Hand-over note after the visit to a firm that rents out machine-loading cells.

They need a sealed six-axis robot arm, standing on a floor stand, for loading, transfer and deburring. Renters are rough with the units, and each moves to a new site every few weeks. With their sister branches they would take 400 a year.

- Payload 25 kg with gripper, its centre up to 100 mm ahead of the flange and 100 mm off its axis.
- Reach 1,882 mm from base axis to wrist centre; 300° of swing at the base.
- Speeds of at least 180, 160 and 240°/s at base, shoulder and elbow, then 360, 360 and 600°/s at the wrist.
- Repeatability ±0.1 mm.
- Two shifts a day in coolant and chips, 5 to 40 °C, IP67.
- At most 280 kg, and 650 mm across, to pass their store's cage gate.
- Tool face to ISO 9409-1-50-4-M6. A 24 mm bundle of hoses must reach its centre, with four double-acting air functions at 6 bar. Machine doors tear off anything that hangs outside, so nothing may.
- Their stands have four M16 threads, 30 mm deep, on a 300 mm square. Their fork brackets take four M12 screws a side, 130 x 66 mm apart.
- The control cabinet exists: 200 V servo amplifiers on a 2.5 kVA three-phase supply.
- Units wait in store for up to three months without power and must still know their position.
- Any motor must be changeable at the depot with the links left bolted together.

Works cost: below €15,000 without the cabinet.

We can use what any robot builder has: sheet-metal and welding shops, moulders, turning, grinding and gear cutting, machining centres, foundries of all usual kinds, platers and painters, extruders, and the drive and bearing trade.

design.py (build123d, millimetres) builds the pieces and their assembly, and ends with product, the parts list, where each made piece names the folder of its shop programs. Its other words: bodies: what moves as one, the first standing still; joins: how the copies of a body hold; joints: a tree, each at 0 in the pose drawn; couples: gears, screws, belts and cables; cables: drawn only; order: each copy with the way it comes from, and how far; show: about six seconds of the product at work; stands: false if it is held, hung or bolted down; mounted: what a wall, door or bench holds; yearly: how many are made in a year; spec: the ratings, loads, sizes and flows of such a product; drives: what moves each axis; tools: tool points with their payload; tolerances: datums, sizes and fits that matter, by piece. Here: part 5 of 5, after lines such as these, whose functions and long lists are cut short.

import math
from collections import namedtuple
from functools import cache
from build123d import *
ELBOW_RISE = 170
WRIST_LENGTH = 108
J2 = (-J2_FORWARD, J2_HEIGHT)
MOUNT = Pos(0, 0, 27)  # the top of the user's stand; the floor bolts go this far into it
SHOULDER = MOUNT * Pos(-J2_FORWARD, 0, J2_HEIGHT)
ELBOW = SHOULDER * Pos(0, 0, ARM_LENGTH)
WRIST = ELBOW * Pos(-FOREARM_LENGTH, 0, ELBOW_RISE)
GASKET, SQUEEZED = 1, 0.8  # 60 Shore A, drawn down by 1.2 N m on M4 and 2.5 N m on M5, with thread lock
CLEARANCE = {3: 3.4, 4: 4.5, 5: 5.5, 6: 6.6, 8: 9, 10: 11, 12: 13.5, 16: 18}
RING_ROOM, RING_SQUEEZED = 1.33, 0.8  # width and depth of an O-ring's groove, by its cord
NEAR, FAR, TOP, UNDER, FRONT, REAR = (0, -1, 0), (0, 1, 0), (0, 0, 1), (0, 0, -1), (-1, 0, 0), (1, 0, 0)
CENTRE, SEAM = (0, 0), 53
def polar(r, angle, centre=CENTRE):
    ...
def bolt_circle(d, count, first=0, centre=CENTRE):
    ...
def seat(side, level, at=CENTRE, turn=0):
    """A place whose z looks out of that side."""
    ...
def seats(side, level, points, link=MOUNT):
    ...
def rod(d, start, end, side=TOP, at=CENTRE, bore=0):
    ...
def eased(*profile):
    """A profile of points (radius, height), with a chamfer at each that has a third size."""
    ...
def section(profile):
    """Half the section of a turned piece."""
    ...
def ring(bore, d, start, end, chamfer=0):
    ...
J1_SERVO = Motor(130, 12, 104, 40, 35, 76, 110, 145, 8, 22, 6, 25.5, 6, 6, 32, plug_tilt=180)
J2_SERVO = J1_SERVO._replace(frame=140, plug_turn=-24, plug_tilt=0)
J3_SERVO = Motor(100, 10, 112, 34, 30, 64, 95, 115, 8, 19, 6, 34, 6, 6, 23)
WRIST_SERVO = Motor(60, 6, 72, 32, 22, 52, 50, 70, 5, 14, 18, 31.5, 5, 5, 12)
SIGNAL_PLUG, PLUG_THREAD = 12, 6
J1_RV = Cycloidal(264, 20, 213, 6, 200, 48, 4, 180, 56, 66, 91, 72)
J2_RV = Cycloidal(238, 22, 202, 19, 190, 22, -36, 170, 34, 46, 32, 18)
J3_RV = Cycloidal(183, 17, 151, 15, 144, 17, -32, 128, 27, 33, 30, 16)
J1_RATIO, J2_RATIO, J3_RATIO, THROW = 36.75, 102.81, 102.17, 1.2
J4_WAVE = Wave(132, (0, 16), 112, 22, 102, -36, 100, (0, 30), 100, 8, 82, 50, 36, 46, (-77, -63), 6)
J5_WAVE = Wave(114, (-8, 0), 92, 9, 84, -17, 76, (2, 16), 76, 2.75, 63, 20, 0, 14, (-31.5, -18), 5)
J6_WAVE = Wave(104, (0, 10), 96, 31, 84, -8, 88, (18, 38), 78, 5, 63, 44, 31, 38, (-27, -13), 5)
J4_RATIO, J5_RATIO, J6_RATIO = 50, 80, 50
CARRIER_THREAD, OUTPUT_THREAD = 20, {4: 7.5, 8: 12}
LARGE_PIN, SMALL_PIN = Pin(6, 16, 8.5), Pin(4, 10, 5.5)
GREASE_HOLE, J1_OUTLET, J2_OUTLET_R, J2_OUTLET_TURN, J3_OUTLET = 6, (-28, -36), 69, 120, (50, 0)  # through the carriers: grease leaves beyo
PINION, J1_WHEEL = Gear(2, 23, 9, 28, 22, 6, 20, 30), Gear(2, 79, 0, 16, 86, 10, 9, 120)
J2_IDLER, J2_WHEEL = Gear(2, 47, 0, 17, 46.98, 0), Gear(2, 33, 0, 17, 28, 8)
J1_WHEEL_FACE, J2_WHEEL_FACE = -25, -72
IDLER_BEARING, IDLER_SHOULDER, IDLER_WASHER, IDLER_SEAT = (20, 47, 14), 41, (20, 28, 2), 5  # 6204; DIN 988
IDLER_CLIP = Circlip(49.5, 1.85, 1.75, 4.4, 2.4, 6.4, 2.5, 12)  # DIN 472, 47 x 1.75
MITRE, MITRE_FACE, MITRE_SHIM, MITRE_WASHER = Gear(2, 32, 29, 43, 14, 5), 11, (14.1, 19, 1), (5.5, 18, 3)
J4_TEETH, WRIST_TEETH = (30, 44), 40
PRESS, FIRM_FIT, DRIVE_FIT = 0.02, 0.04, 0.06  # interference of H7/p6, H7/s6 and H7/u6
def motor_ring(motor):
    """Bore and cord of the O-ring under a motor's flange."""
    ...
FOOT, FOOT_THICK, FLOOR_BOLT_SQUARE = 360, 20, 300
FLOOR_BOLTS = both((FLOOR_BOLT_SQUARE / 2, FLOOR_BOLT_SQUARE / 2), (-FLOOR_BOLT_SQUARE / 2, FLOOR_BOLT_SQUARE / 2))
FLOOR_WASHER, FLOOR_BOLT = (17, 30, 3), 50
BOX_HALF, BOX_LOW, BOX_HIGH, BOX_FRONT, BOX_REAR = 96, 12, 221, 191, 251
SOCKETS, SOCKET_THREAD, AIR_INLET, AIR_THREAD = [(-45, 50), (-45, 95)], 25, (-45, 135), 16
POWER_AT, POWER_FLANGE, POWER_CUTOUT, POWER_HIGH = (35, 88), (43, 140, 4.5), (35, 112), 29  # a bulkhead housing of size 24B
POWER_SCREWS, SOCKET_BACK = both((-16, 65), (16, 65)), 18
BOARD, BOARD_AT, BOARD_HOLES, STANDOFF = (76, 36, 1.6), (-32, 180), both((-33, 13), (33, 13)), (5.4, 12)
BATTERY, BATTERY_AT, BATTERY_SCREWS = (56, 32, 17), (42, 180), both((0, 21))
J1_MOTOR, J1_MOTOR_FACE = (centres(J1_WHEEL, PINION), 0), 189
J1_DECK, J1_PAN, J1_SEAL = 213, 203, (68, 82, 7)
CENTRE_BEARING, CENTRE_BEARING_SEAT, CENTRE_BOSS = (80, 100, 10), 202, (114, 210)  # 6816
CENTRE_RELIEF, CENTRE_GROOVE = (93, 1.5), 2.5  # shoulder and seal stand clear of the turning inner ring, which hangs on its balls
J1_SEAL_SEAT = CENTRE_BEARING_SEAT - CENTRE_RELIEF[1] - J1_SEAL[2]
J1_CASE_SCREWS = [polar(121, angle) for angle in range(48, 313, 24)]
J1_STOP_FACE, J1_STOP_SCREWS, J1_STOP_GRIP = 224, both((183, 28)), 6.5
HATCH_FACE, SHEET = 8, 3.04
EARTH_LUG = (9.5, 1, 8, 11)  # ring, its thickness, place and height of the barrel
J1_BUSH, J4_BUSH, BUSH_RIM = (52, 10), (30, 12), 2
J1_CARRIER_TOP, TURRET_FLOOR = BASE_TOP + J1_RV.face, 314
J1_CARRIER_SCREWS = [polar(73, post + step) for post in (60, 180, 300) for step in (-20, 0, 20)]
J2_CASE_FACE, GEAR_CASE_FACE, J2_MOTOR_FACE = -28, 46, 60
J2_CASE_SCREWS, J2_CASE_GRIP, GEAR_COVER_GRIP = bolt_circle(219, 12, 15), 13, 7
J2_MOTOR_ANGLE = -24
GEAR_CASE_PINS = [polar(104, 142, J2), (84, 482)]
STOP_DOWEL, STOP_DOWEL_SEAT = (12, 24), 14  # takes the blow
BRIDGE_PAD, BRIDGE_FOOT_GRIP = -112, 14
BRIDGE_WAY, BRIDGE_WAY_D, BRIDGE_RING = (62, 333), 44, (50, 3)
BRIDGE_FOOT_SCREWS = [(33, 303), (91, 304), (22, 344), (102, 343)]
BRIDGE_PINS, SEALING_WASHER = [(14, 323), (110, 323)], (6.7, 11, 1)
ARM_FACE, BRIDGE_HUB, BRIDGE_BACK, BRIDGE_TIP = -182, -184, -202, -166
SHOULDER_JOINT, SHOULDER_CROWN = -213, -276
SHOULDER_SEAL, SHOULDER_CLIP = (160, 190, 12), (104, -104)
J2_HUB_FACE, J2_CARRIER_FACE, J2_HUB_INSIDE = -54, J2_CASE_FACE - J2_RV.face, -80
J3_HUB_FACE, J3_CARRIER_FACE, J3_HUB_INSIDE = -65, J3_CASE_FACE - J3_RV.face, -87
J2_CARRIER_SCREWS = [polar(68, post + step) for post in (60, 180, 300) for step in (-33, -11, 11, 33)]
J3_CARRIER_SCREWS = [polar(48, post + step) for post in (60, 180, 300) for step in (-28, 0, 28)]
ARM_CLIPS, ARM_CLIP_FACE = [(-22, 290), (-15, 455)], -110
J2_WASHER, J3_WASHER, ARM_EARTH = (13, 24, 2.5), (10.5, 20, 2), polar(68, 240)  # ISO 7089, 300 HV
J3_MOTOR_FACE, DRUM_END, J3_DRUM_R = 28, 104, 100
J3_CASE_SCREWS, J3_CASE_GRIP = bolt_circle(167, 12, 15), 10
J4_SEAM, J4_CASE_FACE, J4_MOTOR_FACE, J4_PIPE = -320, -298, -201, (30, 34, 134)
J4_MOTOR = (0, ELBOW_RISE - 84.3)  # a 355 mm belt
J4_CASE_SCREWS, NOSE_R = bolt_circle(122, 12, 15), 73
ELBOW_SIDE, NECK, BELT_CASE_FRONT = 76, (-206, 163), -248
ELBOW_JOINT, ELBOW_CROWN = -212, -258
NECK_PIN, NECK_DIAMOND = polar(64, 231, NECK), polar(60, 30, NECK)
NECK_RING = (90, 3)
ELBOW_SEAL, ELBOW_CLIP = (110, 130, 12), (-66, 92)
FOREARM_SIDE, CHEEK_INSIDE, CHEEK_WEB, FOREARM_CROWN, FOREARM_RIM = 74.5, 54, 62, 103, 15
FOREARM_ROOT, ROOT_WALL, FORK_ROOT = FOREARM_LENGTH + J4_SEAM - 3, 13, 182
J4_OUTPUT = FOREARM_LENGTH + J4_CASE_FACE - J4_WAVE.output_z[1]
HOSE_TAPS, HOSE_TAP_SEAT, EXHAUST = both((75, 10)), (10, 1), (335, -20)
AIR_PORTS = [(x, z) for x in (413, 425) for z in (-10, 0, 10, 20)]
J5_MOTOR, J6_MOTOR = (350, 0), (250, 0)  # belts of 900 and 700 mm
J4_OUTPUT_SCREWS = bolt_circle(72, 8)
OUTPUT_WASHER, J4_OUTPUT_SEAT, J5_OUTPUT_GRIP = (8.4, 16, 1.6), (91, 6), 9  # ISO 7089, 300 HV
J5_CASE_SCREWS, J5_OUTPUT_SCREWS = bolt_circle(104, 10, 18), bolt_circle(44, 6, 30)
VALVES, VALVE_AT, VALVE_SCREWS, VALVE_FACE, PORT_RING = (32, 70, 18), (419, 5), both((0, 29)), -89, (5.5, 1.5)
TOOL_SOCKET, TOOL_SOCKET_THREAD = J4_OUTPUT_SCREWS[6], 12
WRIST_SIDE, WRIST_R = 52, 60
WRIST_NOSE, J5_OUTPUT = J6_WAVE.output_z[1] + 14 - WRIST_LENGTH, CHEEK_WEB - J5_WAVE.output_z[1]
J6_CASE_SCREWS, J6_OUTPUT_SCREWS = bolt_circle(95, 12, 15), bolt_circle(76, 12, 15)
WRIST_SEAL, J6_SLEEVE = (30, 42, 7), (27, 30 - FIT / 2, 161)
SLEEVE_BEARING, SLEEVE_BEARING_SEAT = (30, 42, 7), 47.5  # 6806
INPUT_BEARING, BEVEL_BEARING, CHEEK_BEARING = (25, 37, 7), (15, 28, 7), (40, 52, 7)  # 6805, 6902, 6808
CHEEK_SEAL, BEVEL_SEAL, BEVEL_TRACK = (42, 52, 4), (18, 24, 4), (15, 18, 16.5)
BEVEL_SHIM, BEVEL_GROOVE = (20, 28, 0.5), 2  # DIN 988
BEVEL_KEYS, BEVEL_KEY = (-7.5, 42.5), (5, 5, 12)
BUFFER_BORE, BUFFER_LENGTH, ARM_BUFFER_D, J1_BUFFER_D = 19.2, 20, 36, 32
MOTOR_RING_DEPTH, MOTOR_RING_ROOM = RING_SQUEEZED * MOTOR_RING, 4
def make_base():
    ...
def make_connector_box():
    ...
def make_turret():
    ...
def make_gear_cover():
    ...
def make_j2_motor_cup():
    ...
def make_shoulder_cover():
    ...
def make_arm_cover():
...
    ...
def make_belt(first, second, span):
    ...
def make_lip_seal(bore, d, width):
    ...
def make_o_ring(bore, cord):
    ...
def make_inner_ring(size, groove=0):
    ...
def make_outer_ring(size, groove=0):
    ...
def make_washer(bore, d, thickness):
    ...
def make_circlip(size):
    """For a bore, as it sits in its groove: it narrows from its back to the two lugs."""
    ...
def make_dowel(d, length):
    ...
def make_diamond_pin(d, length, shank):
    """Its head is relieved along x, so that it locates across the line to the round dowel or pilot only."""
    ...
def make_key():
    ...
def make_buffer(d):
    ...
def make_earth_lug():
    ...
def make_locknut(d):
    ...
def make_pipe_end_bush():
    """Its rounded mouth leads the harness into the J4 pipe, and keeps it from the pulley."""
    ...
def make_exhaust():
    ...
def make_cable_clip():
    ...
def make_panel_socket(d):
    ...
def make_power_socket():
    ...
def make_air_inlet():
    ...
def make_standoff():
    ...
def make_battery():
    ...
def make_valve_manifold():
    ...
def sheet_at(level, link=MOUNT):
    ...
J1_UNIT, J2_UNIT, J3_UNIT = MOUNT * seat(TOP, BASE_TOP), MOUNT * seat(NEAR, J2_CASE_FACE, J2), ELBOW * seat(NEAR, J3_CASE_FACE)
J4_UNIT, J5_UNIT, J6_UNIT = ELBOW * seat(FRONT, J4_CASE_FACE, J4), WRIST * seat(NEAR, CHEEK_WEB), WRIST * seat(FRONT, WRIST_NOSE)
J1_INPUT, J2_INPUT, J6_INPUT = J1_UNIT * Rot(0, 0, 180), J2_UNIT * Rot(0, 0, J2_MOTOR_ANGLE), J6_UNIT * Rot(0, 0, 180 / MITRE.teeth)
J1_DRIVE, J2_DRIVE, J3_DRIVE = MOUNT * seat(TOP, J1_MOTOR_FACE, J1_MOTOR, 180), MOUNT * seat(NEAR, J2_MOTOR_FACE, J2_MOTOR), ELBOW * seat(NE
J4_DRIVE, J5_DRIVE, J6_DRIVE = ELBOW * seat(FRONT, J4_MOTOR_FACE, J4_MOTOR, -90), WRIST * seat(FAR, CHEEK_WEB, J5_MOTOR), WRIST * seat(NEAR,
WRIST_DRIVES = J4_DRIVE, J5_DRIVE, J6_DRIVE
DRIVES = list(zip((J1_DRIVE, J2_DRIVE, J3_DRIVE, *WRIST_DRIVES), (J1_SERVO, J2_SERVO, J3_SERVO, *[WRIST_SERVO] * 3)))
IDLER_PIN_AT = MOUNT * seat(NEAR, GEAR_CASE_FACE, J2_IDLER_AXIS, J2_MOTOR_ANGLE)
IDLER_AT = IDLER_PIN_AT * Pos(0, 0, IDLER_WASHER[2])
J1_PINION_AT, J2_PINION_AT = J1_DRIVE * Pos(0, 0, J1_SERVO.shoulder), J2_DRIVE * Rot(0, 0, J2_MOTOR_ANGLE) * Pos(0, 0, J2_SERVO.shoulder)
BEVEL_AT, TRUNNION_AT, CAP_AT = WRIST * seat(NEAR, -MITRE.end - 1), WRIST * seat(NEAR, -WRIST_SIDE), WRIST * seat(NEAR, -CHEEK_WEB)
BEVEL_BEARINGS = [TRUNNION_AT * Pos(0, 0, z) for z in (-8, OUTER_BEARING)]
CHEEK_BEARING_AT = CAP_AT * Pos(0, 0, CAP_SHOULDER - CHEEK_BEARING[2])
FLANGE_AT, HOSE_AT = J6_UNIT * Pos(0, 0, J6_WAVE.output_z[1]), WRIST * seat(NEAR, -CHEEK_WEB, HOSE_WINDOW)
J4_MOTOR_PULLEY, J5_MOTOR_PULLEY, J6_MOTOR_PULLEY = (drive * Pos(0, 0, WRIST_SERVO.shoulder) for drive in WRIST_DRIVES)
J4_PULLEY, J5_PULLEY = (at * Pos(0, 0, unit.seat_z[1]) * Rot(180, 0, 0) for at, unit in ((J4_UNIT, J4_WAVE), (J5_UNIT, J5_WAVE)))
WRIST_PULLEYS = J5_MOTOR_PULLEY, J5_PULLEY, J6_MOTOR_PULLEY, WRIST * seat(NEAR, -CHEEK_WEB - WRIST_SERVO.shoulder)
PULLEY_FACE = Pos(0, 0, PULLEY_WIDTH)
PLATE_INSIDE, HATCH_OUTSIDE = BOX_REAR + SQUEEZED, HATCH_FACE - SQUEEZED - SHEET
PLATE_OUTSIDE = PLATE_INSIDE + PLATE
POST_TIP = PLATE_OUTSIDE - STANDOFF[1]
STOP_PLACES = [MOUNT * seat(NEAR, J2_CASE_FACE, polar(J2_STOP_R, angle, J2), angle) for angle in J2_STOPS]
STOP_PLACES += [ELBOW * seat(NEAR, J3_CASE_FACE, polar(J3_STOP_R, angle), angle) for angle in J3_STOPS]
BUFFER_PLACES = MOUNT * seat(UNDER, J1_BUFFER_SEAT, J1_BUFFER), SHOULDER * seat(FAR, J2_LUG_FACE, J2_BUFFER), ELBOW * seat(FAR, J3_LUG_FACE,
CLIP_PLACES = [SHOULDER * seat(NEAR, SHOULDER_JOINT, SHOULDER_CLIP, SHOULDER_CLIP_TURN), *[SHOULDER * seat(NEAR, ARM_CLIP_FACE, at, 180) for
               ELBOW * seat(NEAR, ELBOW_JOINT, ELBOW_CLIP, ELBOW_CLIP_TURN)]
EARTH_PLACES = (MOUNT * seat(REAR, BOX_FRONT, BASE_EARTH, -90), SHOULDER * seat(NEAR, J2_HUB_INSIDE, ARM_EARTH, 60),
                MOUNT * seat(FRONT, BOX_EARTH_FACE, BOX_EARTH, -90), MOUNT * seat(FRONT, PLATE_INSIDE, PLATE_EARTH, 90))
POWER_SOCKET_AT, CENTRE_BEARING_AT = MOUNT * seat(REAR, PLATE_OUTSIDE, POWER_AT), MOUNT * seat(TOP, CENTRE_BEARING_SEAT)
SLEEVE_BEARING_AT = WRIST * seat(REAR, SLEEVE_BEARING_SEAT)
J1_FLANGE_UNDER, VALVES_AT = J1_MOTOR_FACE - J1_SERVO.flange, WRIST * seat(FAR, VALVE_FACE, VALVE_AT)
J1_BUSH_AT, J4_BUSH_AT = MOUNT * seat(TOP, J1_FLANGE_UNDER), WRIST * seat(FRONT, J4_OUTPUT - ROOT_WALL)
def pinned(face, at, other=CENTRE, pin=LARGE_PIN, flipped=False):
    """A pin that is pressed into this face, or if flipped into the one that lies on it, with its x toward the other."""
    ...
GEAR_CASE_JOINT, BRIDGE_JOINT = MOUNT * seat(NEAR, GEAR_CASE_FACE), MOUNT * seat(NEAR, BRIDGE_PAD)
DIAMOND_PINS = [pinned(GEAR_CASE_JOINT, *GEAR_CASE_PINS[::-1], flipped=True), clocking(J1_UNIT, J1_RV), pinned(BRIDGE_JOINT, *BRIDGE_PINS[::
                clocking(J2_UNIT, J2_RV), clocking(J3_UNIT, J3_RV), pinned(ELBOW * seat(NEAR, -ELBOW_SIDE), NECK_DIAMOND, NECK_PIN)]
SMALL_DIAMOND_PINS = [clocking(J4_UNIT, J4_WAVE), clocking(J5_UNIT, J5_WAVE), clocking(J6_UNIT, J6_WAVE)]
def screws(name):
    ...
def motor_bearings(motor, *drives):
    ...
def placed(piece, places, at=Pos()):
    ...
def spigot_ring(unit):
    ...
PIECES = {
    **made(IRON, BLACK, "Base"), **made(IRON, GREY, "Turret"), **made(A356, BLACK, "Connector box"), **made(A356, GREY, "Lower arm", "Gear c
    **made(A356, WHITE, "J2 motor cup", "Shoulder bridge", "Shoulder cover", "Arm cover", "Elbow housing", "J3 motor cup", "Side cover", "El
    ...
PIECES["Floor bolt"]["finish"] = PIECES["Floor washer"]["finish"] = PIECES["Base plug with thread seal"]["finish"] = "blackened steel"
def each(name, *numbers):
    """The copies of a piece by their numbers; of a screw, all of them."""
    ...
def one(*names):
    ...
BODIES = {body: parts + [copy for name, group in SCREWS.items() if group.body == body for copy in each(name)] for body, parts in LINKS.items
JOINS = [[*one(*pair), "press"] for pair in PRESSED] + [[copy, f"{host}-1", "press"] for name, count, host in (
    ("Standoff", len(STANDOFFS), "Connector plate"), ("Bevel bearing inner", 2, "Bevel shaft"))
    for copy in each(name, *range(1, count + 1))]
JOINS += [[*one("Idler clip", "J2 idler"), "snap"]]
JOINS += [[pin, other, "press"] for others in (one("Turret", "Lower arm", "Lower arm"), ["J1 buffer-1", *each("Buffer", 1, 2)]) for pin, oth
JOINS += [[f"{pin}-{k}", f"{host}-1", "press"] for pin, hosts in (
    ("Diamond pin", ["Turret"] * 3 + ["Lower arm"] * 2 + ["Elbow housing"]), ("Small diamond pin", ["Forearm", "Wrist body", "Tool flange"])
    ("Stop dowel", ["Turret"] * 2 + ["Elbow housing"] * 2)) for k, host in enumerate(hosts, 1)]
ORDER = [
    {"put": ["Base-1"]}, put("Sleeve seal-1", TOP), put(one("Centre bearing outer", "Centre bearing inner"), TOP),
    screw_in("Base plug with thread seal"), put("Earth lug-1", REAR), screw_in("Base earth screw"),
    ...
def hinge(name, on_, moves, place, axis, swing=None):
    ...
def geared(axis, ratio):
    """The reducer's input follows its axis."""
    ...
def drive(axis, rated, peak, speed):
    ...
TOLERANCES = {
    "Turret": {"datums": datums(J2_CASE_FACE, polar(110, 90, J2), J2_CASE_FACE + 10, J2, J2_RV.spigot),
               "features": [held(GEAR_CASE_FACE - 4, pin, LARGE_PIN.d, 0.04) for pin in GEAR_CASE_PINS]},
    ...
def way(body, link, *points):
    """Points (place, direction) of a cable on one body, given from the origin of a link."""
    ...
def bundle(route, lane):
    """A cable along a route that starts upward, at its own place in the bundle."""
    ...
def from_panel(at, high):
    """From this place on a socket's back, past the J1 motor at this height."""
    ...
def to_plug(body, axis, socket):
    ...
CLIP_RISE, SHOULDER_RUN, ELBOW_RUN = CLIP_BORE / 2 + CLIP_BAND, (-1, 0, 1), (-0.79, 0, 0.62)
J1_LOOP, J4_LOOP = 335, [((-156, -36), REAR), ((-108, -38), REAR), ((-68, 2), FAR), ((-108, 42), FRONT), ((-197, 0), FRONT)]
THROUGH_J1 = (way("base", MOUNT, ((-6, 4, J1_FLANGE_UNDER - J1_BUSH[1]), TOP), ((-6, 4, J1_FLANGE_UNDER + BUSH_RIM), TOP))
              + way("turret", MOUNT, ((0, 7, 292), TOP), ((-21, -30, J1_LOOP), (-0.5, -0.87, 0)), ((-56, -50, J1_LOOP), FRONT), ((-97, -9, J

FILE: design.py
TO_ARM = (THROUGH_J1 + way("turret", MOUNT, ((BRIDGE_WAY[0], 25, J1_LOOP), NEAR), ((BRIDGE_WAY[0], -108, BRIDGE_WAY[1]), NEAR))
            + way("turret", SHOULDER, ((209, -190, -208), NEAR), ((179, SHOULDER_JOINT - CLIP_RISE, -179), SHOULDER_RUN),
                  ((SHOULDER_CLIP[0], SHOULDER_JOINT - CLIP_RISE, SHOULDER_CLIP[1]), SHOULDER_RUN), ((30, -243, -30), SHOULDER_RUN), ((0, -203, 0), FAR))
            + way("arm", SHOULDER, ((0, -164, 0), FAR)))
TO_ELBOW = (TO_ARM + way("arm", SHOULDER, ((-4, -120, 46), (-0.1, 0, 1)), *[((x, ARM_CLIP_FACE - CLIP_RISE, z), TOP) for x, z in ARM_CLIPS])
            + way("arm", ELBOW, ((-3, -120, -46), (0.1, 0, 1)), ((0, -164, 0), NEAR))
            + way("elbow", ELBOW, ((0, -193, 0), NEAR), ((-20, ELBOW_JOINT - CLIP_RISE, 33), (-0.55, 0, 0.83)), ((ELBOW_CLIP[0], ELBOW_JOINT - CLIP_RISE, ELBOW_CLIP[1]), ELBOW_RUN),
                  ((-166, ELBOW_JOINT - CLIP_RISE, 148), (-1, 0, 0.5)), ((-204, -188, 166), FAR), ((-198, -78, 168), (0.1, 1, 0))))
TO_FOREARM = (TO_ELBOW + way("elbow", ELBOW, *[((*at, ELBOW_RISE), direction) for at, direction in J4_LOOP])
              + way("forearm", WRIST, ((J4_OUTPUT - ROOT_WALL - BUSH_RIM, 0, 0), FRONT)))
# Each cable's place round the air tube: up to the elbow, and in the forearm's bush
LANES = {name: polar(10.5, angle) for name, angle in (("J3 encoder", 22), ("J3 power", 66), ("J6 power", 118), ("J6 encoder", 156), ("J5 encoder", 185),
                                                       ("J4 encoder", 214), ("J4 power", 252), ("user", 297), ("J5 power", 345))}
FOREARM_LANES = dict(zip(("J5 power", "J6 power", "J6 encoder", "J5 encoder", "user"), bolt_circle(19, 5, -8)))
LANES.update({"air": CENTRE, "earth": polar(5.85, 170), "J2 power": polar(23, -30), "J2 encoder": polar(18.5, 2)})
# Three phases, earth and the brake's pair in a screen: on 2.5, 4 and 1.5 mm2 for J1 to J3, and on 0.75 mm2 for the wrist
POWER_CABLES = {1: 12, 2: 14, 3: 10, 4: 8, 5: 8, 6: 8}


def cable(d, finish, *points):
    return {"d": d, "finish": finish, "through": [[body, [round(c, 2) for c in at], [round(c, 3) for c in direction]] for body, at, direction in points]}

def lead(name, d, finish, start, high, route, *tail):
    side, points = math.copysign(1, start[0]), bundle(route, LANES.get(name, CENTRE))
    if name in FOREARM_LANES:
        points[len(TO_ELBOW) + 1:] = bundle(route, FOREARM_LANES[name])[len(TO_ELBOW) + 1:]
    rising = way("base", MOUNT, ((points[0][1].X + 6, points[0][1].Y + side * 46, high), (-0.6, -side, 0.3))) if route else []
    return cable(d, finish, *from_panel(start, high - 10), *rising, *points, *tail)


def power(axis, body, route, link, *points):
    start, high = {1: (45, 55), 2: (125, 113), 3: (108, 99), 4: (93, 89), 5: (79, 79), 6: (65, 69)}[axis]
    return lead(f"J{axis} power", POWER_CABLES[axis], "orange rubber", (POWER_AT[0] + 6, start), high, route, *way(body, link, *points), *to_plug(body, axis, power_socket))


def feedback(axis, body, route, link, *points):
    high = {1: 46, 2: 104, 3: 96, 4: 88, 5: 80, 6: 72}[axis]
    return lead(f"J{axis} encoder", 5, "green rubber", polar(6.5, 60 * axis, SOCKETS[0]), high, route, *way(body, link, *points), *to_plug(body, axis, encoder_socket))


def from_earth_terminal(z):
    return way("base", MOUNT, ((PLATE_OUTSIDE - SOCKET_BACK, POWER_AT[0] - 11, z), FRONT))


def at_lug(body, k, sense):
    tail = Plane(EARTH_PLACES[k] * Pos(EARTH_LUG[2], 0, EARTH_LUG[3]))
    return [(body, tail.origin, tail.z_dir * sense)]


EARTH_WIRE, VALVE_BACK = (3.4, "#8fb820 plastic"), VALVE_FACE + VALVES[2]
BOARD_PLUGS, BOARD_TOP = ((22, 0), (-22, 0)), POST_TIP - BOARD[2] - 7  # from the battery, to the encoders
POLES = (("red rubber", 1), ("black rubber", -1))
CABLES = [
    power(1, "base", (), MOUNT, ((52, 72, 32), (-1, -0.6, -0.3)), ((24, 34, 24), (-0.3, -1, 0.1))),
    feedback(1, "base", (), MOUNT, ((22, -28, 29), (0, 1, -0.1))),
    power(2, "turret", THROUGH_J1, MOUNT, ((86, 48, J1_LOOP), NEAR), ((85, 4, 379), TOP), ((83, 3, 392), (-0.1, 0, 1)), ((74, 48, 437), (-0.2, 1, 0))),
    feedback(2, "turret", THROUGH_J1, MOUNT, ((72, 40, 347), (0.1, -1, 0.1)), ((70, 10, 378), TOP), ((68, 12, 402), TOP), ((70, 36, 425), FAR), ((72, 66, 424), FAR),
             ((78, 130, 422), FAR), ((76, 200, 424), FAR), ((66, 246, 462), (-0.4, 0.5, 0.8))),
    power(3, "elbow", TO_ELBOW, ELBOW, ((-150, -28, 196), (1, 0.6, 0.1)), ((-66, 30, 196), (1, 0.6, -0.3)), ((-22, 42, 120), (0.1, 0, -1)), ((-18, 43, 95), (0.2, 0.1, -1))),
    feedback(3, "elbow", TO_ELBOW, ELBOW, ((-160, -18, 196), (1, 0.9, 0.1)), ((-74, 42, 200), (1, 0.4, -0.3)), ((-7, 51, 92), (0.3, 0, -1)), ((16, 72, 68), (0.4, 1, -0.1)),
             ((24, 122, 66), FAR), ((2, 170, 69), (-0.25, 1, 0))),
    power(4, "elbow", TO_ELBOW, ELBOW, ((-201, -32, 144), (-0.1, 1, -0.8))),
    feedback(4, "elbow", TO_ELBOW, ELBOW, ((-160, -30, 148), (1, 0.8, 0)), ((-104, -2, 148), (1, 0.2, -0.1))),
    power(5, "forearm", TO_FOREARM, WRIST, ((453, 22, 0), (-0.6, 1, 0)), ((412, 57, 0), (-1, -0.1, 0))),
    feedback(5, "forearm", TO_FOREARM, WRIST),
    power(6, "forearm", TO_FOREARM, WRIST, ((400, -25, 42), (-1, -0.4, 0)), ((320, -54, 27), (-1, -0.5, -0.2)), ((297, -55, 13), (-0.8, 0.5, -1))),
    feedback(6, "forearm", TO_FOREARM, WRIST, ((400, 24, -41), (-1, 0.3, 0)), ((333, 46, -41), FRONT), ((311, 51, -18), TOP)),
    lead("user", 7, "black rubber", SOCKETS[1], 108, TO_FOREARM, *way("forearm", WRIST, ((VALVE_AT[0] + 6, VALVE_BACK, -16), NEAR))),
    cable(6, "black rubber", bundle(TO_FOREARM, FOREARM_LANES["user"])[-1], *way("forearm", WRIST, ((400, *TOOL_SOCKET), FRONT), ((FORK_ROOT + SOCKET_BACK, *TOOL_SOCKET), FRONT))),
    lead("air", 8, "blue plastic", AIR_INLET, 120, TO_FOREARM, *way("forearm", WRIST, ((VALVE_AT[0] + 6, VALVE_BACK, 16), NEAR))),
    cable(6, "blue plastic", *way("forearm", WRIST, ((VALVE_AT[0] - VALVES[0] / 2, VALVE_BACK - 5, EXHAUST[1]), FRONT), ((EXHAUST[0] + 20, VALVE_BACK + 3, EXHAUST[1]), FRONT),
                                  ((EXHAUST[0], 16 - FOREARM_CROWN, EXHAUST[1]), NEAR))),
    cable(*EARTH_WIRE, *from_earth_terminal(139), *way("base", MOUNT, ((205, -6, 142), (0, -1, 0.2)), ((218, -52, 176), (0, -0.5, 1))), *at_lug("base", 0, -1)),
    cable(*EARTH_WIRE, *from_earth_terminal(38), *way("base", MOUNT, ((205, 24, 42), FRONT), ((192, 12, 39), (0, -1, -0.3))), *at_lug("base", 2, -1)),
    cable(*EARTH_WIRE, *from_earth_terminal(133), *way("base", MOUNT, ((223, 11, 125), (0, -1, -0.6))), *at_lug("base", 3, -1)),
    cable(*EARTH_WIRE, *at_lug("base", 0, 1), *way("base", MOUNT, ((216, -66, 176), UNDER), ((J1_MOTOR[0], -82, 122), FRONT), ((-6, -50, 128), (-0.2, 1, 0.3))),
          *bundle(TO_ARM, LANES["earth"]), *at_lug("arm", 1, -1)),
    *[cable(1.6, colour, *way("base", MOUNT, ((POST_TIP - BATTERY[2], BATTERY_AT[0] - 20 + pin, BATTERY_AT[1]), FRONT), ((214 - pin, 6, BATTERY_AT[1]), NEAR),
                              ((BOARD_TOP, BOARD_AT[0] + BOARD_PLUGS[0][0] - pin, BOARD_AT[1]), REAR))) for colour, pin in POLES],
    *[cable(1.6, colour, *way("base", MOUNT, ((BOARD_TOP, BOARD_AT[0] + BOARD_PLUGS[1][0] + pin, BOARD_AT[1]), FRONT), ((214, pin - 26, 150), UNDER), ((214, pin - 26, 80), UNDER),
                              ((PLATE_OUTSIDE - SOCKET_BACK, SOCKETS[0][0] + pin, SOCKETS[0][1]), REAR))) for colour, pin in POLES],
]


def make_harness_bush(place, d, length):
    """A rubber plug with a hole for each cable that passes its rim; it holds them against pull and twist."""
    passing = [(Plane(place).to_local_coords(Vector(at)), c["d"]) for c in CABLES for _, at, _ in c["through"]]
    with BuildPart() as bush:
        revolve(section(eased((0, -length), (d / 2 + 0.2, -length, 1), (d / 2 + 0.2, 0), (d / 2 + 3, 0), (d / 2 + 3, BUSH_RIM), (0, BUSH_RIM))), Axis.Z)
        add([rod(size, -length, BUSH_RIM, at=(at.X, at.Y)) for at, size in passing if abs(at.Z - BUSH_RIM) < 0.1 and at.length < d / 2], mode=Mode.SUBTRACT)
    return bush.part


if __name__ == "__main__":
    assembly = Compound(children=[
        MOUNT * make_base(),  # Base-1
        *placed(make_washer(*FLOOR_WASHER), seats(TOP, FOOT_THICK, FLOOR_BOLTS)),  # Floor washer
        MOUNT * Pos(0, 0, HATCH_OUTSIDE) * make_hatch_plate(),  # Hatch plate-1
        MOUNT * Pos(0, 0, HATCH_FACE - (GASKET + SQUEEZED) / 2) * make_hatch_gasket(),  # Hatch gasket-1
        MOUNT * make_connector_box(),  # Connector box-1
        *placed(make_box_gasket(), [seat(REAR, x - (GASKET - SQUEEZED) / 2) for x in (BOX_FRONT, BOX_REAR)], MOUNT),  # Box gasket
        MOUNT * seat(REAR, PLATE_INSIDE) * make_connector_plate(),  # Connector plate-1
        POWER_SOCKET_AT * make_power_socket(),  # Power socket-1
        MOUNT * seat(REAR, PLATE_OUTSIDE, SOCKETS[0]) * make_panel_socket(SOCKET_THREAD),  # Encoder socket-1
        MOUNT * seat(REAR, PLATE_OUTSIDE, SOCKETS[1]) * make_panel_socket(SOCKET_THREAD),  # User socket-1
        MOUNT * seat(REAR, PLATE_OUTSIDE, AIR_INLET) * make_air_inlet(),  # Air inlet-1
        *placed(make_locknut(SOCKET_THREAD), seats(FRONT, PLATE_INSIDE, SOCKETS)),  # Socket nut
        MOUNT * seat(FRONT, PLATE_INSIDE, AIR_INLET) * make_locknut(AIR_THREAD),  # Air inlet nut-1
        *placed(make_earth_lug(), EARTH_PLACES),  # Earth lug
        J1_BUSH_AT * Pos(0, 0, -SHEET) * make_harness_plate(),  # Harness plate-1
        J1_BUSH_AT * make_harness_bush(J1_BUSH_AT, *J1_BUSH),  # J1 harness bush-1
        J4_BUSH_AT * make_harness_bush(J4_BUSH_AT, *J4_BUSH),  # J4 harness bush-1
        *[drive * Pos(0, 0, MOTOR_RING_DEPTH / 2) * make_o_ring(*motor_ring(J1_SERVO)) for drive in (J1_DRIVE, J2_DRIVE)],  # Motor O-ring
        J3_DRIVE * Pos(0, 0, MOTOR_RING_DEPTH / 2) * make_o_ring(*motor_ring(J3_SERVO)),  # J3 motor O-ring-1
        *placed(make_standoff(), seats(FRONT, PLATE_OUTSIDE, STANDOFFS)),  # Standoff
        MOUNT * seat(FRONT, POST_TIP, BOARD_AT) * make_battery_board(),  # Battery board-1
        MOUNT * seat(FRONT, POST_TIP, BATTERY_AT) * make_battery(),  # Battery-1
        MOUNT * Pos(0, 0, J1_SEAL_SEAT) * make_lip_seal(*J1_SEAL),  # Sleeve seal-1
        CENTRE_BEARING_AT * make_inner_ring(CENTRE_BEARING, CENTRE_GROOVE),  # Centre bearing inner-1
        CENTRE_BEARING_AT * make_outer_ring(CENTRE_BEARING, CENTRE_GROOVE),  # Centre bearing outer-1
        MOUNT * Pos(0, 0, J1_STOP_FACE) * make_j1_stop(),  # J1 stop-1
        J1_DRIVE * make_motor_frame(J1_SERVO),  # J1 motor frame-1
        J1_DRIVE * make_stator(J1_SERVO),  # J1 stator-1
        J1_DRIVE * make_rotor(J1_SERVO),  # J1 rotor-1
        *motor_bearings(J1_SERVO, J1_DRIVE),  # J1 motor bearing
        J1_DRIVE * make_brake(J1_SERVO),  # J1 brake-1
        J1_DRIVE * make_encoder(J1_SERVO),  # J1 encoder-1
        J2_DRIVE * make_motor_frame(J2_SERVO),  # J2 motor frame-1
        J2_DRIVE * make_stator(J2_SERVO),  # J2 stator-1
        J2_DRIVE * Rot(0, 0, J2_MOTOR_ANGLE) * make_rotor(J2_SERVO),  # J2 rotor-1
        *motor_bearings(J2_SERVO, J2_DRIVE),  # J2 motor bearing
        J2_DRIVE * make_brake(J2_SERVO),  # J2 brake-1
        J2_DRIVE * make_encoder(J2_SERVO),  # J2 encoder-1
        J3_DRIVE * make_motor_frame(J3_SERVO),  # J3 motor frame-1
        J3_DRIVE * make_stator(J3_SERVO),  # J3 stator-1
        J3_DRIVE * make_rotor(J3_SERVO),  # J3 rotor-1
        *motor_bearings(J3_SERVO, J3_DRIVE),  # J3 motor bearing
        J3_DRIVE * make_brake(J3_SERVO),  # J3 brake-1
        J3_DRIVE * make_encoder(J3_SERVO),  # J3 encoder-1
        *placed(make_motor_frame(WRIST_SERVO), WRIST_DRIVES),  # Wrist motor frame
        *placed(make_stator(WRIST_SERVO), WRIST_DRIVES),  # Wrist stator
        *placed(make_rotor(WRIST_SERVO), WRIST_DRIVES),  # Wrist rotor
        *placed(make_brake(WRIST_SERVO), WRIST_DRIVES),  # Wrist brake
        *placed(make_encoder(WRIST_SERVO), WRIST_DRIVES),  # Wrist encoder
        *motor_bearings(WRIST_SERVO, *WRIST_DRIVES),  # Wrist motor bearing
        *[drive * power_socket(motor) * make_plug(motor.plug) for drive, motor in DRIVES[:2]],  # Power plug
        J3_DRIVE * power_socket(J3_SERVO) * make_plug(J3_SERVO.plug),  # J3 power plug-1
        *[drive * power_socket(motor) * make_plug(motor.plug) for drive, motor in DRIVES[3:]],  # Wrist power plug
        *[drive * encoder_socket(motor) * make_plug(SIGNAL_PLUG) for drive, motor in DRIVES],  # Encoder plug
        J1_UNIT * make_cycloidal_case(J1_RV, J1_CASE_SCREWS, 10),  # J1 case-1
        J1_UNIT * make_cycloidal_carrier(J1_RV, J1_CARRIER_SCREWS, CLEARANCE[10], J1_RV.face, J1_OUTLET),  # J1 carrier-1
        *placed(make_cycloid_disc(J1_RV), disc_places(J1_RV), J1_UNIT),  # J1 cycloid disc
        *placed(make_crank(J1_RV), crank_places(J1_RV), J1_UNIT),  # J1 crank
        *placed(make_main_bearing(J1_RV), main_bearing_places(J1_RV), J1_UNIT),  # J1 main bearing
        J1_UNIT * seat(UNDER, J1_RV.front) * make_lip_seal(J1_RV.carrier, J1_RV.carrier + 12, 7),  # J1 output seal-1
        J1_UNIT * spigot_ring(J1_RV),  # J1 spigot seal-1
        J1_INPUT * make_j1_input(),  # J1 input-1
        J2_UNIT * make_cycloidal_case(J2_RV, J2_CASE_SCREWS, 8, J2_CASE_GRIP),  # J2 case-1
        J2_UNIT * make_cycloidal_carrier(J2_RV, J2_CARRIER_SCREWS, 12, CARRIER_THREAD, polar(J2_OUTLET_R, J2_OUTLET_TURN)),  # J2 carrier-1
        *placed(make_cycloid_disc(J2_RV), disc_places(J2_RV), J2_UNIT),  # J2 cycloid disc
        *placed(make_crank(J2_RV), crank_places(J2_RV), J2_UNIT),  # J2 crank
        *placed(make_main_bearing(J2_RV), main_bearing_places(J2_RV), J2_UNIT),  # J2 main bearing
        J2_UNIT * seat(UNDER, J2_RV.front) * make_lip_seal(J2_RV.carrier, J2_RV.carrier + 12, 7),  # J2 output seal-1
        J2_UNIT * spigot_ring(J2_RV),  # J2 spigot seal-1
        J2_INPUT * make_j2_input(),  # J2 input-1
        J3_UNIT * make_cycloidal_case(J3_RV, J3_CASE_SCREWS, 6, J3_CASE_GRIP),  # J3 case-1
        J3_UNIT * make_cycloidal_carrier(J3_RV, J3_CARRIER_SCREWS, 10, CARRIER_THREAD, J3_OUTLET),  # J3 carrier-1
        *placed(make_cycloid_disc(J3_RV), disc_places(J3_RV), J3_UNIT),  # J3 cycloid disc
        *placed(make_crank(J3_RV), crank_places(J3_RV), J3_UNIT),  # J3 crank
        *placed(make_main_bearing(J3_RV), main_bearing_places(J3_RV), J3_UNIT),  # J3 main bearing
        J3_UNIT * seat(UNDER, J3_RV.front) * make_lip_seal(J3_RV.carrier, J3_RV.carrier + 12, 7),  # J3 output seal-1
        J3_UNIT * spigot_ring(J3_RV),  # J3 spigot seal-1
        J3_UNIT * Rot(0, 0, 90) * make_j3_input(),  # J3 input-1
        *placed(make_pinion(), (J1_PINION_AT, J2_PINION_AT)),  # Pinion
        J1_INPUT * Pos(0, 0, J1_WHEEL_FACE + J1_WHEEL.end) * Rot(180, 0, 0) * make_j1_wheel(),  # J1 wheel-1
        IDLER_AT * make_j2_idler(),  # J2 idler-1
        IDLER_AT * make_inner_ring(IDLER_BEARING),  # Idler bearing inner-1
        IDLER_AT * make_outer_ring(IDLER_BEARING),  # Idler bearing outer-1
        IDLER_AT * Pos(0, 0, IDLER_BEARING[2]) * make_circlip(IDLER_CLIP),  # Idler clip-1
        IDLER_PIN_AT * make_washer(*IDLER_WASHER),  # Idler washer-1
        IDLER_PIN_AT * make_idler_pin(),  # Idler pin-1
        J2_INPUT * Pos(0, 0, J2_WHEEL_FACE) * make_j2_wheel(),  # J2 wheel-1
        *[at * Pos(0, 0, PINION.web) * make_end_washer() for at in (J1_PINION_AT, J2_PINION_AT)],  # End washer
        MOUNT * make_turret(),  # Turret-1
        MOUNT * Pos(0, 0, J1_CARRIER_TOP) * make_j1_sleeve(),  # J1 sleeve-1
        *placed(make_stop_pin(), BUFFER_PLACES[::2]),  # Stop pin
        BUFFER_PLACES[1] * make_j2_stop_pin(),  # J2 stop pin-1
        BUFFER_PLACES[0] * make_buffer(J1_BUFFER_D),  # J1 buffer-1
        *placed(make_buffer(ARM_BUFFER_D), BUFFER_PLACES[1:]),  # Buffer
        *[place * Pos(0, 0, -STOP_DOWEL_SEAT) * make_dowel(*STOP_DOWEL) for place in STOP_PLACES],  # Stop dowel
        *placed(make_stop_block(), STOP_PLACES),  # Stop block
        MOUNT * make_gear_cover(),  # Gear cover-1
        pinned(GEAR_CASE_JOINT, GEAR_CASE_PINS[0], flipped=True) * make_dowel(*LARGE_PIN[:2]),  # Gear cover dowel-1
        pinned(BRIDGE_JOINT, BRIDGE_PINS[0]) * make_dowel(*LARGE_PIN[:2]),  # Bridge dowel-1
        *placed(make_diamond_pin(*LARGE_PIN), DIAMOND_PINS),  # Diamond pin
        *placed(make_diamond_pin(*SMALL_PIN), SMALL_DIAMOND_PINS),  # Small diamond pin
        MOUNT * seat(NEAR, GEAR_CASE_FACE + 8, J2) * make_inner_ring(INPUT_BEARING),  # Input bearing inner-1
        MOUNT * seat(NEAR, GEAR_CASE_FACE + 8, J2) * make_outer_ring(INPUT_BEARING),  # Input bearing outer-1
        sheet_at(J2_MOTOR_FACE + SQUEEZED) * make_j2_cup_gasket(),  # J2 cup gasket-1
        MOUNT * make_j2_motor_cup(),  # J2 motor cup-1
        MOUNT * seat(NEAR, BRIDGE_PAD + RING_SQUEEZED * BRIDGE_RING[1] / 2, BRIDGE_WAY) * make_o_ring(*BRIDGE_RING),  # Bridge O-ring-1
        SHOULDER * make_shoulder_bridge(),  # Shoulder bridge-1
        SHOULDER * seat(FAR, BRIDGE_HUB) * make_shoulder_seal_track(),  # Shoulder seal track-1
        *placed(make_washer(*SEALING_WASHER), seats(NEAR, BRIDGE_PAD - BRIDGE_FOOT_GRIP, BRIDGE_FOOT_SCREWS)),  # Sealing washer
        sheet_at(SHOULDER_JOINT, SHOULDER) * make_shoulder_gasket(),  # Shoulder gasket-1
        SHOULDER * make_shoulder_cover(),  # Shoulder cover-1
        SHOULDER * make_lower_arm(),  # Lower arm-1
        SHOULDER * seat(NEAR, ARM_FACE + SHOULDER_SEAL[2]) * make_lip_seal(*SHOULDER_SEAL),  # Shoulder seal-1
        ELBOW * seat(NEAR, ARM_FACE + ELBOW_SEAL[2]) * make_lip_seal(*ELBOW_SEAL),  # Elbow seal-1
        *placed(make_washer(*J2_WASHER), seats(NEAR, J2_HUB_INSIDE, J2_CARRIER_SCREWS, SHOULDER)),  # J2 carrier washer
        *placed(make_washer(*J3_WASHER), seats(NEAR, J3_HUB_INSIDE, J3_CARRIER_SCREWS, ELBOW)),  # J3 carrier washer
        *placed(make_cable_clip(), CLIP_PLACES),  # Cable clip
        sheet_at(ARM_FACE, SHOULDER) * make_arm_gasket(),  # Arm gasket-1
        SHOULDER * make_arm_cover(),  # Arm cover-1
        ELBOW * make_elbow_housing(),  # Elbow housing-1
        sheet_at(DRUM_END + SQUEEZED, ELBOW) * make_j3_cup_gasket(),  # J3 cup gasket-1
        ELBOW * make_j3_motor_cup(),  # J3 motor cup-1
        sheet_at(ELBOW_SIDE + SQUEEZED, ELBOW) * make_side_gasket(),  # Side gasket-1
        ELBOW * make_side_cover(),  # Side cover-1
        ELBOW * seat(NEAR, -ELBOW_SIDE - RING_SQUEEZED * NECK_RING[1] / 2, NECK) * make_o_ring(*NECK_RING),  # Neck O-ring-1
        ELBOW * seat(NEAR, 7 - ELBOW_SIDE, NECK_PIN) * make_dowel(5, 16),  # Neck dowel-1
        ELBOW * make_elbow_bridge(),  # Elbow bridge-1
        ELBOW * seat(FAR, BRIDGE_HUB) * make_elbow_seal_track(),  # Elbow seal track-1
        sheet_at(ELBOW_JOINT, ELBOW) * make_elbow_gasket(),  # Elbow gasket-1
        ELBOW * make_elbow_cover(),  # Elbow cover-1
        ELBOW * seat(REAR, J4_MOTOR_FACE, J4_MOTOR) * make_j4_motor_bracket(),  # J4 motor bracket-1
        J4_MOTOR_PULLEY * make_j4_motor_pulley(),  # J4 motor pulley-1
        J4_MOTOR_PULLEY * PULLEY_FACE * make_small_pulley_flange(),  # Small pulley flange-1
        J4_PULLEY * make_j4_pulley(),  # J4 pulley-1
        J4_MOTOR_PULLEY * make_belt(*J4_TEETH, ELBOW_RISE - J4_MOTOR[1]),  # J4 belt-1
        J4_UNIT * make_wave_case(J4_WAVE, J4_CASE_SCREWS, 5),  # J4 circular spline-1
        J4_UNIT * make_flexspline(J4_WAVE, J4_OUTPUT_SCREWS, 8, OUTPUT_THREAD[8]),  # J4 flexspline-1
        J4_UNIT * make_wave_generator(J4_WAVE),  # J4 wave generator-1
        J4_UNIT * revolved(rollers(J4_WAVE)),  # J4 crossed rollers-1
        J4_UNIT * make_wave_seal(J4_WAVE),  # J4 output seal-1

        J5_UNIT * make_wave_case(J5_WAVE, J5_CASE_SCREWS, 5),  # J5 circular spline-1
        J5_UNIT * make_flexspline(J5_WAVE, J5_OUTPUT_SCREWS, 8, OUTPUT_THREAD[8]),  # J5 flexspline-1
        J5_UNIT * make_wave_generator(J5_WAVE),  # J5 wave generator-1
        J5_UNIT * revolved(rollers(J5_WAVE)),  # J5 crossed rollers-1
        J5_UNIT * make_wave_seal(J5_WAVE),  # J5 output seal-1
        J6_UNIT * make_wave_case(J6_WAVE, J6_CASE_SCREWS, 4),  # J6 circular spline-1
        J6_UNIT * make_flexspline(J6_WAVE, J6_OUTPUT_SCREWS, 4, OUTPUT_THREAD[4]),  # J6 flexspline-1
        J6_INPUT * make_wave_generator(J6_WAVE),  # J6 wave generator-1
        J6_UNIT * revolved(rollers(J6_WAVE)),  # J6 crossed rollers-1
        J6_UNIT * make_wave_seal(J6_WAVE),  # J6 output seal-1
        WRIST * make_forearm(),  # Forearm-1
        WRIST * seat(REAR, J4_OUTPUT - ROOT_WALL) * make_j4_pipe(),  # J4 pipe-1
        WRIST * seat(REAR, J4_OUTPUT - ROOT_WALL) * make_j4_pipe_hub(),  # J4 pipe hub-1
        WRIST * seat(REAR, J4_OUTPUT - ROOT_WALL + J4_PIPE[2]) * make_pipe_end_bush(),  # Pipe end bush-1
        *placed(make_washer(*OUTPUT_WASHER), seats(FRONT, J4_OUTPUT - ROOT_WALL, J4_OUTPUT_SCREWS, WRIST)),  # J4 output washer
        *placed(make_washer(*OUTPUT_WASHER), seats(NEAR, J5_OUTPUT - J5_OUTPUT_GRIP, J5_OUTPUT_SCREWS, WRIST)),  # J5 output washer
        *placed(make_motor_plate(), WRIST_DRIVES[1:]),  # Motor plate
        *placed(make_wrist_pulley(), WRIST_PULLEYS),  # Wrist pulley
        *[at * PULLEY_FACE * make_pulley_flange() for at in WRIST_PULLEYS],  # Pulley flange
        J5_PULLEY * make_belt(WRIST_TEETH, WRIST_TEETH, J5_MOTOR[0]),  # J5 belt-1
        WRIST_PULLEYS[3] * make_belt(WRIST_TEETH, WRIST_TEETH, J6_MOTOR[0]),  # J6 belt-1
        CAP_AT * make_bearing_cap(),  # Bearing cap-1
        CHEEK_BEARING_AT * make_inner_ring(CHEEK_BEARING),  # Cheek bearing inner-1
        CHEEK_BEARING_AT * make_outer_ring(CHEEK_BEARING),  # Cheek bearing outer-1
        CAP_AT * seat(UNDER, CAP_INSIDE + CHEEK_SEAL[2]) * make_lip_seal(*CHEEK_SEAL),  # Cheek seal-1
        VALVES_AT * make_valve_manifold(),  # Valve manifold-1
        *placed(make_o_ring(*PORT_RING), seats(FAR, VALVE_FACE - RING_SQUEEZED * PORT_RING[1] / 2, AIR_PORTS, WRIST)),  # Port O-ring
        WRIST * seat(NEAR, 2 - FOREARM_CROWN, EXHAUST) * make_exhaust(),  # Exhaust-1
        WRIST * seat(FRONT, FORK_ROOT, TOOL_SOCKET) * make_panel_socket(TOOL_SOCKET_THREAD),  # Tool socket-1
        HOSE_AT * make_hose_tube(),  # Hose tube-1
        HOSE_AT * Pos(0, 0, sum(HOSE_GROOVE[1:]) / 2) * make_o_ring(HOSE_GROOVE[0], 2),  # Hose tube O-ring-1
        *placed(make_forearm_gasket(), [sheet_at(y, WRIST) for y in (-FOREARM_SIDE, FOREARM_SIDE + SQUEEZED)]),  # Forearm gasket
        WRIST * make_near_forearm_cover(),  # Near forearm cover-1
        WRIST * make_far_forearm_cover(),  # Far forearm cover-1
        WRIST * make_wrist_body(),  # Wrist body-1
        TRUNNION_AT * make_trunnion(),  # Trunnion-1
        BEVEL_AT * make_bevel_shaft(),  # Bevel shaft-1
        BEVEL_BEARINGS[0] * Pos(0, 0, BEVEL_BEARING[2]) * revolved(ring(*BEVEL_TRACK[:2], 0, BEVEL_TRACK[2], 0.3)),  # Bevel seal track-1
        TRUNNION_AT * seat(UNDER, BEVEL_SEAL_SEAT) * make_lip_seal(*BEVEL_SEAL),  # Bevel seal-1
        *placed(make_inner_ring(BEVEL_BEARING, BEVEL_GROOVE), BEVEL_BEARINGS),  # Bevel bearing inner
        *placed(make_outer_ring(BEVEL_BEARING, BEVEL_GROOVE), BEVEL_BEARINGS),  # Bevel bearing outer
        TRUNNION_AT * Pos(0, 0, SHIM_SEAT) * make_washer(*BEVEL_SHIM),  # Bevel shim-1
        *[BEVEL_AT * seat(REAR, KEY_FLOOR, (0, z), 90) * make_key() for z in BEVEL_KEYS],  # Key
        BEVEL_AT * Pos(0, 0, -1) * make_washer(*MITRE_SHIM),  # Mitre shim-1
        WRIST * seat(FAR, -MITRE.start) * make_washer(*MITRE_WASHER),  # Mitre washer-1
        WRIST * seat(NEAR, 0) * make_mitre_gear(MITRE.bore, 28),  # Mitre gear-1
        J6_INPUT * Pos(0, 0, WRIST_NOSE) * make_mitre_gear(J6_WAVE.seat - FIRM_FIT, 48),  # Hollow mitre gear-1
        WRIST * seat(FRONT, WRIST_R + 2) * make_lip_seal(*WRIST_SEAL),  # Wrist seal-1
        SLEEVE_BEARING_AT * make_inner_ring(SLEEVE_BEARING),  # Sleeve bearing inner-1
        SLEEVE_BEARING_AT * make_outer_ring(SLEEVE_BEARING),  # Sleeve bearing outer-1
        FLANGE_AT * make_tool_flange(),  # Tool flange-1
        FLANGE_AT * Pos(0, 0, 5 - J6_SLEEVE[2]) * make_j6_sleeve(),  # J6 sleeve-1
        *screws("Floor bolt"),  # Floor bolt
        *screws("Base plug with thread seal"),  # Base plug with thread seal
        *screws("Hatch screw"),  # Hatch screw
        *screws("Box screw"),  # Box screw
        *screws("Board screw"),  # Board screw
        *screws("J1 motor screw with thread seal"),  # J1 motor screw with thread seal
        *screws("J1 pinion screw with thread lock"),  # J1 pinion screw with thread lock
        *screws("J1 case screw with thread seal"),  # J1 case screw with thread seal
        *screws("J1 stop screw"),  # J1 stop screw
        *screws("J1 carrier screw"),  # J1 carrier screw
        *screws("J2 case screw with thread seal"),  # J2 case screw with thread seal
        *screws("J2 stop screw"),  # J2 stop screw
        *screws("J2 grease plug with thread seal"),  # J2 grease plug with thread seal
        *screws("Gear cover screw"),  # Gear cover screw
        *screws("J2 motor screw with thread seal"),  # J2 motor screw with thread seal
        *screws("J2 pinion screw with thread lock"),  # J2 pinion screw with thread lock
        *screws("J2 cup screw"),  # J2 cup screw
        *screws("Bridge foot screw"),  # Bridge foot screw
        *screws("Shoulder clip screw with thread seal"),  # Shoulder clip screw with thread seal
        *screws("Shoulder cover screw"),  # Shoulder cover screw
        *screws("J2 carrier screw"),  # J2 carrier screw
        *screws("J3 carrier screw"),  # J3 carrier screw
        *screws("Arm clip screw"),  # Arm clip screw
        *screws("Arm cover screw"),  # Arm cover screw
        *screws("J3 case screw"),  # J3 case screw
        *screws("J3 stop screw with thread seal"),  # J3 stop screw with thread seal
        *screws("J3 motor screw with thread seal"),  # J3 motor screw with thread seal
        *screws("J3 cup screw"),  # J3 cup screw
        *screws("J4 motor screw"),  # J4 motor screw
        *screws("J4 pulley screw with thread lock"),  # J4 pulley screw with thread lock
        *screws("Bracket screw"),  # Bracket screw
        *screws("J4 case screw"),  # J4 case screw
        *screws("Side cover screw"),  # Side cover screw
        *screws("Neck screw"),  # Neck screw
        *screws("Elbow clip screw with thread seal"),  # Elbow clip screw with thread seal
        *screws("Elbow cover screw"),  # Elbow cover screw
        *screws("J4 output screw with thread lock"),  # J4 output screw with thread lock
        *screws("J5 case screw with thread seal"),  # J5 case screw with thread seal
        *screws("Cap screw with thread seal"),  # Cap screw with thread seal
        *screws("J5 motor screw"),  # J5 motor screw
        *screws("J6 motor screw"),  # J6 motor screw
        *screws("J5 plate screw"),  # J5 plate screw
        *screws("J6 plate screw"),  # J6 plate screw
        *screws("Valve screw"),  # Valve screw
        *screws("Near cover screw"),  # Near cover screw
        *screws("Far cover screw"),  # Far cover screw
        *screws("Port plug with thread seal"),  # Port plug with thread seal
        *screws("J1 grease plug with thread seal"),  # J1 grease plug with thread seal
        *screws("J3 grease plug with thread seal"),  # J3 grease plug with thread seal
        *screws("J1 outlet plug with thread seal"),  # J1 outlet plug with thread seal
        *screws("J2 outlet plug with thread seal"),  # J2 outlet plug with thread seal
        *screws("J3 outlet plug with thread seal"),  # J3 outlet plug with thread seal
        *screws("Wrist oil plug with thread seal"),  # Wrist oil plug with thread seal
        *screws("Key way plug with thread seal"),  # Key way plug with thread seal
        *screws("Box earth screw"),  # Box earth screw
        *screws("Plate earth screw with thread seal"),  # Plate earth screw with thread seal
        *screws("Power socket screw with thread seal"),  # Power socket screw with thread seal
        *screws("Idler screw with thread seal"),  # Idler screw with thread seal
        *screws("Base earth screw"),  # Base earth screw
        *screws("Arm earth screw"),  # Arm earth screw
        *screws("J5 output screw with thread lock"),  # J5 output screw with thread lock
        *screws("Trunnion screw with thread seal"),  # Trunnion screw with thread seal
        *screws("Mitre screw with thread lock"),  # Mitre screw with thread lock
        *screws("J6 case screw"),  # J6 case screw
        *screws("Flange screw with thread seal"),  # Flange screw with thread seal
        *screws("J5 pulley screw with thread lock"),  # J5 pulley screw with thread lock
        *screws("J5 input screw with thread lock"),  # J5 input screw with thread lock
        *screws("J6 pulley screw with thread lock"),  # J6 pulley screw with thread lock
        *screws("Bevel pulley screw with thread lock"),  # Bevel pulley screw with thread lock
    ])

product = {
    "name": "Sealed six-axis industrial robot arm, 25 kg payload",
    "yearly": 400,
    "pieces": PIECES,
    "bodies": BODIES,
    "joins": JOINS,
    # Ranges count from the upright arm and the level forearm. J1 to J3 end just before their buffers, J4 to J6 at the controller's limits
    "joints": [
        hinge("J1", "base", "turret", J1_UNIT, TOP, [-170, 170]), hinge("J2", "turret", "arm", J2_UNIT, NEAR, [-105, 150]),
        hinge("J3", "arm", "elbow", J3_UNIT, NEAR, [-175, 85]), hinge("J4", "elbow", "forearm", J4_UNIT, FRONT, [-190, 190]),
        hinge("J5", "forearm", "wrist", J5_UNIT, NEAR, [-145, 145]), hinge("J6", "wrist", "flange", J6_UNIT, FRONT, [-360, 360]),
        hinge("J1 input", "base", "J1 input", J1_UNIT, TOP), hinge("J1 rotor", "base", "J1 rotor", J1_DRIVE, TOP),
        hinge("J2 input", "turret", "J2 input", J2_UNIT, NEAR), hinge("J2 idler", "turret", "J2 idler", IDLER_AT, NEAR), hinge("J2 rotor", "turret", "J2 rotor", J2_DRIVE, NEAR),
        hinge("J3 rotor", "elbow", "J3 rotor", J3_DRIVE, NEAR),
        hinge("J4 input", "elbow", "J4 input", J4_UNIT, FRONT), hinge("J4 rotor", "elbow", "J4 rotor", J4_DRIVE, FRONT),
        hinge("J5 input", "forearm", "J5 input", J5_UNIT, NEAR), hinge("J5 rotor", "forearm", "J5 rotor", J5_DRIVE, NEAR),
        hinge("J6 input", "wrist", "J6 input", J6_UNIT, FRONT), hinge("bevel shaft", "wrist", "bevel shaft", BEVEL_AT, NEAR),
        hinge("J6 rotor", "forearm", "J6 rotor", J6_DRIVE, NEAR),
    ],
    "couples": [
        geared(1, -J1_RATIO), geared(2, J2_RATIO), geared(3, -J3_RATIO), geared(4, -J4_RATIO), geared(5, -J5_RATIO), geared(6, -J6_RATIO),
        {"follows": "J1 rotor", "drive": "J1 input", "ratio": -J1_WHEEL.teeth / PINION.teeth, "between": one("Pinion", "J1 wheel")},
        {"follows": "J2 idler", "drive": "J2 input", "ratio": -J2_WHEEL.teeth / J2_IDLER.teeth, "between": one("J2 idler", "J2 wheel")},
        {"follows": "J2 rotor", "drive": "J2 idler", "ratio": -J2_IDLER.teeth / PINION.teeth, "between": ["Pinion-2", "J2 idler-1"]},
        {"follows": "J4 rotor", "drive": "J4 input", "between": one("J4 motor pulley", "J4 pulley"), "belt": "J4 belt-1"},
        {"follows": "J5 rotor", "drive": "J5 input", "between": each("Wrist pulley", 1, 2), "belt": "J5 belt-1"},
        {"follows": "bevel shaft", "drive": "J6 input", "ratio": -1, "between": one("Mitre gear", "Hollow mitre gear")},
        # The J6 belt passes J5, so its motor also turns one degree for each degree of J5, which the controller adds
        {"follows": "J6 rotor", "drive": "bevel shaft", "between": each("Wrist pulley", 3, 4), "belt": "J6 belt-1"},
    ],
    "drives": [drive(1, 868, 2220, 210), drive(2, 1400, 3730, 185), drive(3, 465, 1390, 270), drive(4, 70, 245, 420), drive(5, 76, 178, 420),
               {**drive(6, 46, 127, 672), "with": "J5"}],
    "tools": [{"on": "Tool flange-1", "at": list((WRIST * Pos(-WRIST_LENGTH, 0, 0)).position), "payload_kg": 25}],
    # The cabinet, fed with 3 x 200 V at 2.5 kVA, holds the six servo amplifiers, the supplies and the stop circuit; the cables end at the base's sockets.
    # Motors: amplifiers 1 to 6, 200 V PWM, through the power socket and the orange cables, each with its motor's earth. J1 14.3 A (37 peak) and J2 20 A (53) on
    #   the socket's 70 A poles, J3 9.5 A (28) on its 40 A poles, J4 to J6 2.8 A (9.8) and the brakes on its 10 A poles.
    #   At full speed J1 to J3 turn 4,420, 4,550 and 4,600 rpm and raise 160, 165 and 167 V between phases.
    # Brakes: 24 V 5 A supply, one switched output each (J1 and J2 0.8 A, J3 0.5 A, J4 to J6 0.3 A), on a pair in the same cables; they hold without power.
    # Encoders: 5 V 2 A supply and a serial pair each to their amplifiers, through the encoder socket and the green cables, with the windings' thermistors.
    # Encoder back-up: 3.6 V battery, under 1 mA, through the fuse and diodes of the battery board and the red and black leads.
    # Valves and user lines: 24 V 1 A from the cabinet's outputs, through the user socket and the black cable, which branches to the tool socket.
    # Air: 6 bar, in the blue tube to the valves and out at the forearm's ports; the spent air leaves by the exhaust, outside the seals.
    # Earth: yellow-green wires from the power socket to the connector plate, the connector box and the base, and from there to the lower arm;
    #   turret, elbow and forearm through their motors' frames.
    # Stop: the cabinet's stop button, gate switch and enabling switch make the amplifiers brake every axis, J1 over 0.25 s or more and J2 with 20 N m at most at its motor.
    #   After 0.6 s a safety relay opens two contactors in series, which cut the amplifiers' supply and the brakes' 24 V.
    "cables": CABLES,
    "order": ORDER,
    "show": [
        {"move": {"J1": -55, "J2": 38, "J3": 12, "J5": 40, "J6": 90}, "seconds": 1.4},
        {"move": {"J1": -20, "J2": -12, "J3": -8, "J4": 60, "J5": 65}, "seconds": 1.1},
        {"move": {"J1": 120, "J2": 30, "J3": -42, "J4": -100, "J5": -45, "J6": -200}, "seconds": 2},
        {"move": {"J1": 0, "J2": 0, "J3": 0, "J4": 0, "J5": 0, "J6": 0}, "seconds": 1.5},
    ],
    "tolerances": TOLERANCES,
    "stands": False,
    "mounted": ["Base-1", *each("Floor bolt")],
    "spec": {"grams": 250000, "ip": 67, "volts": 200, "watts": 2500, "mates": [["Tool flange-1", "PCD 50"]]},
}
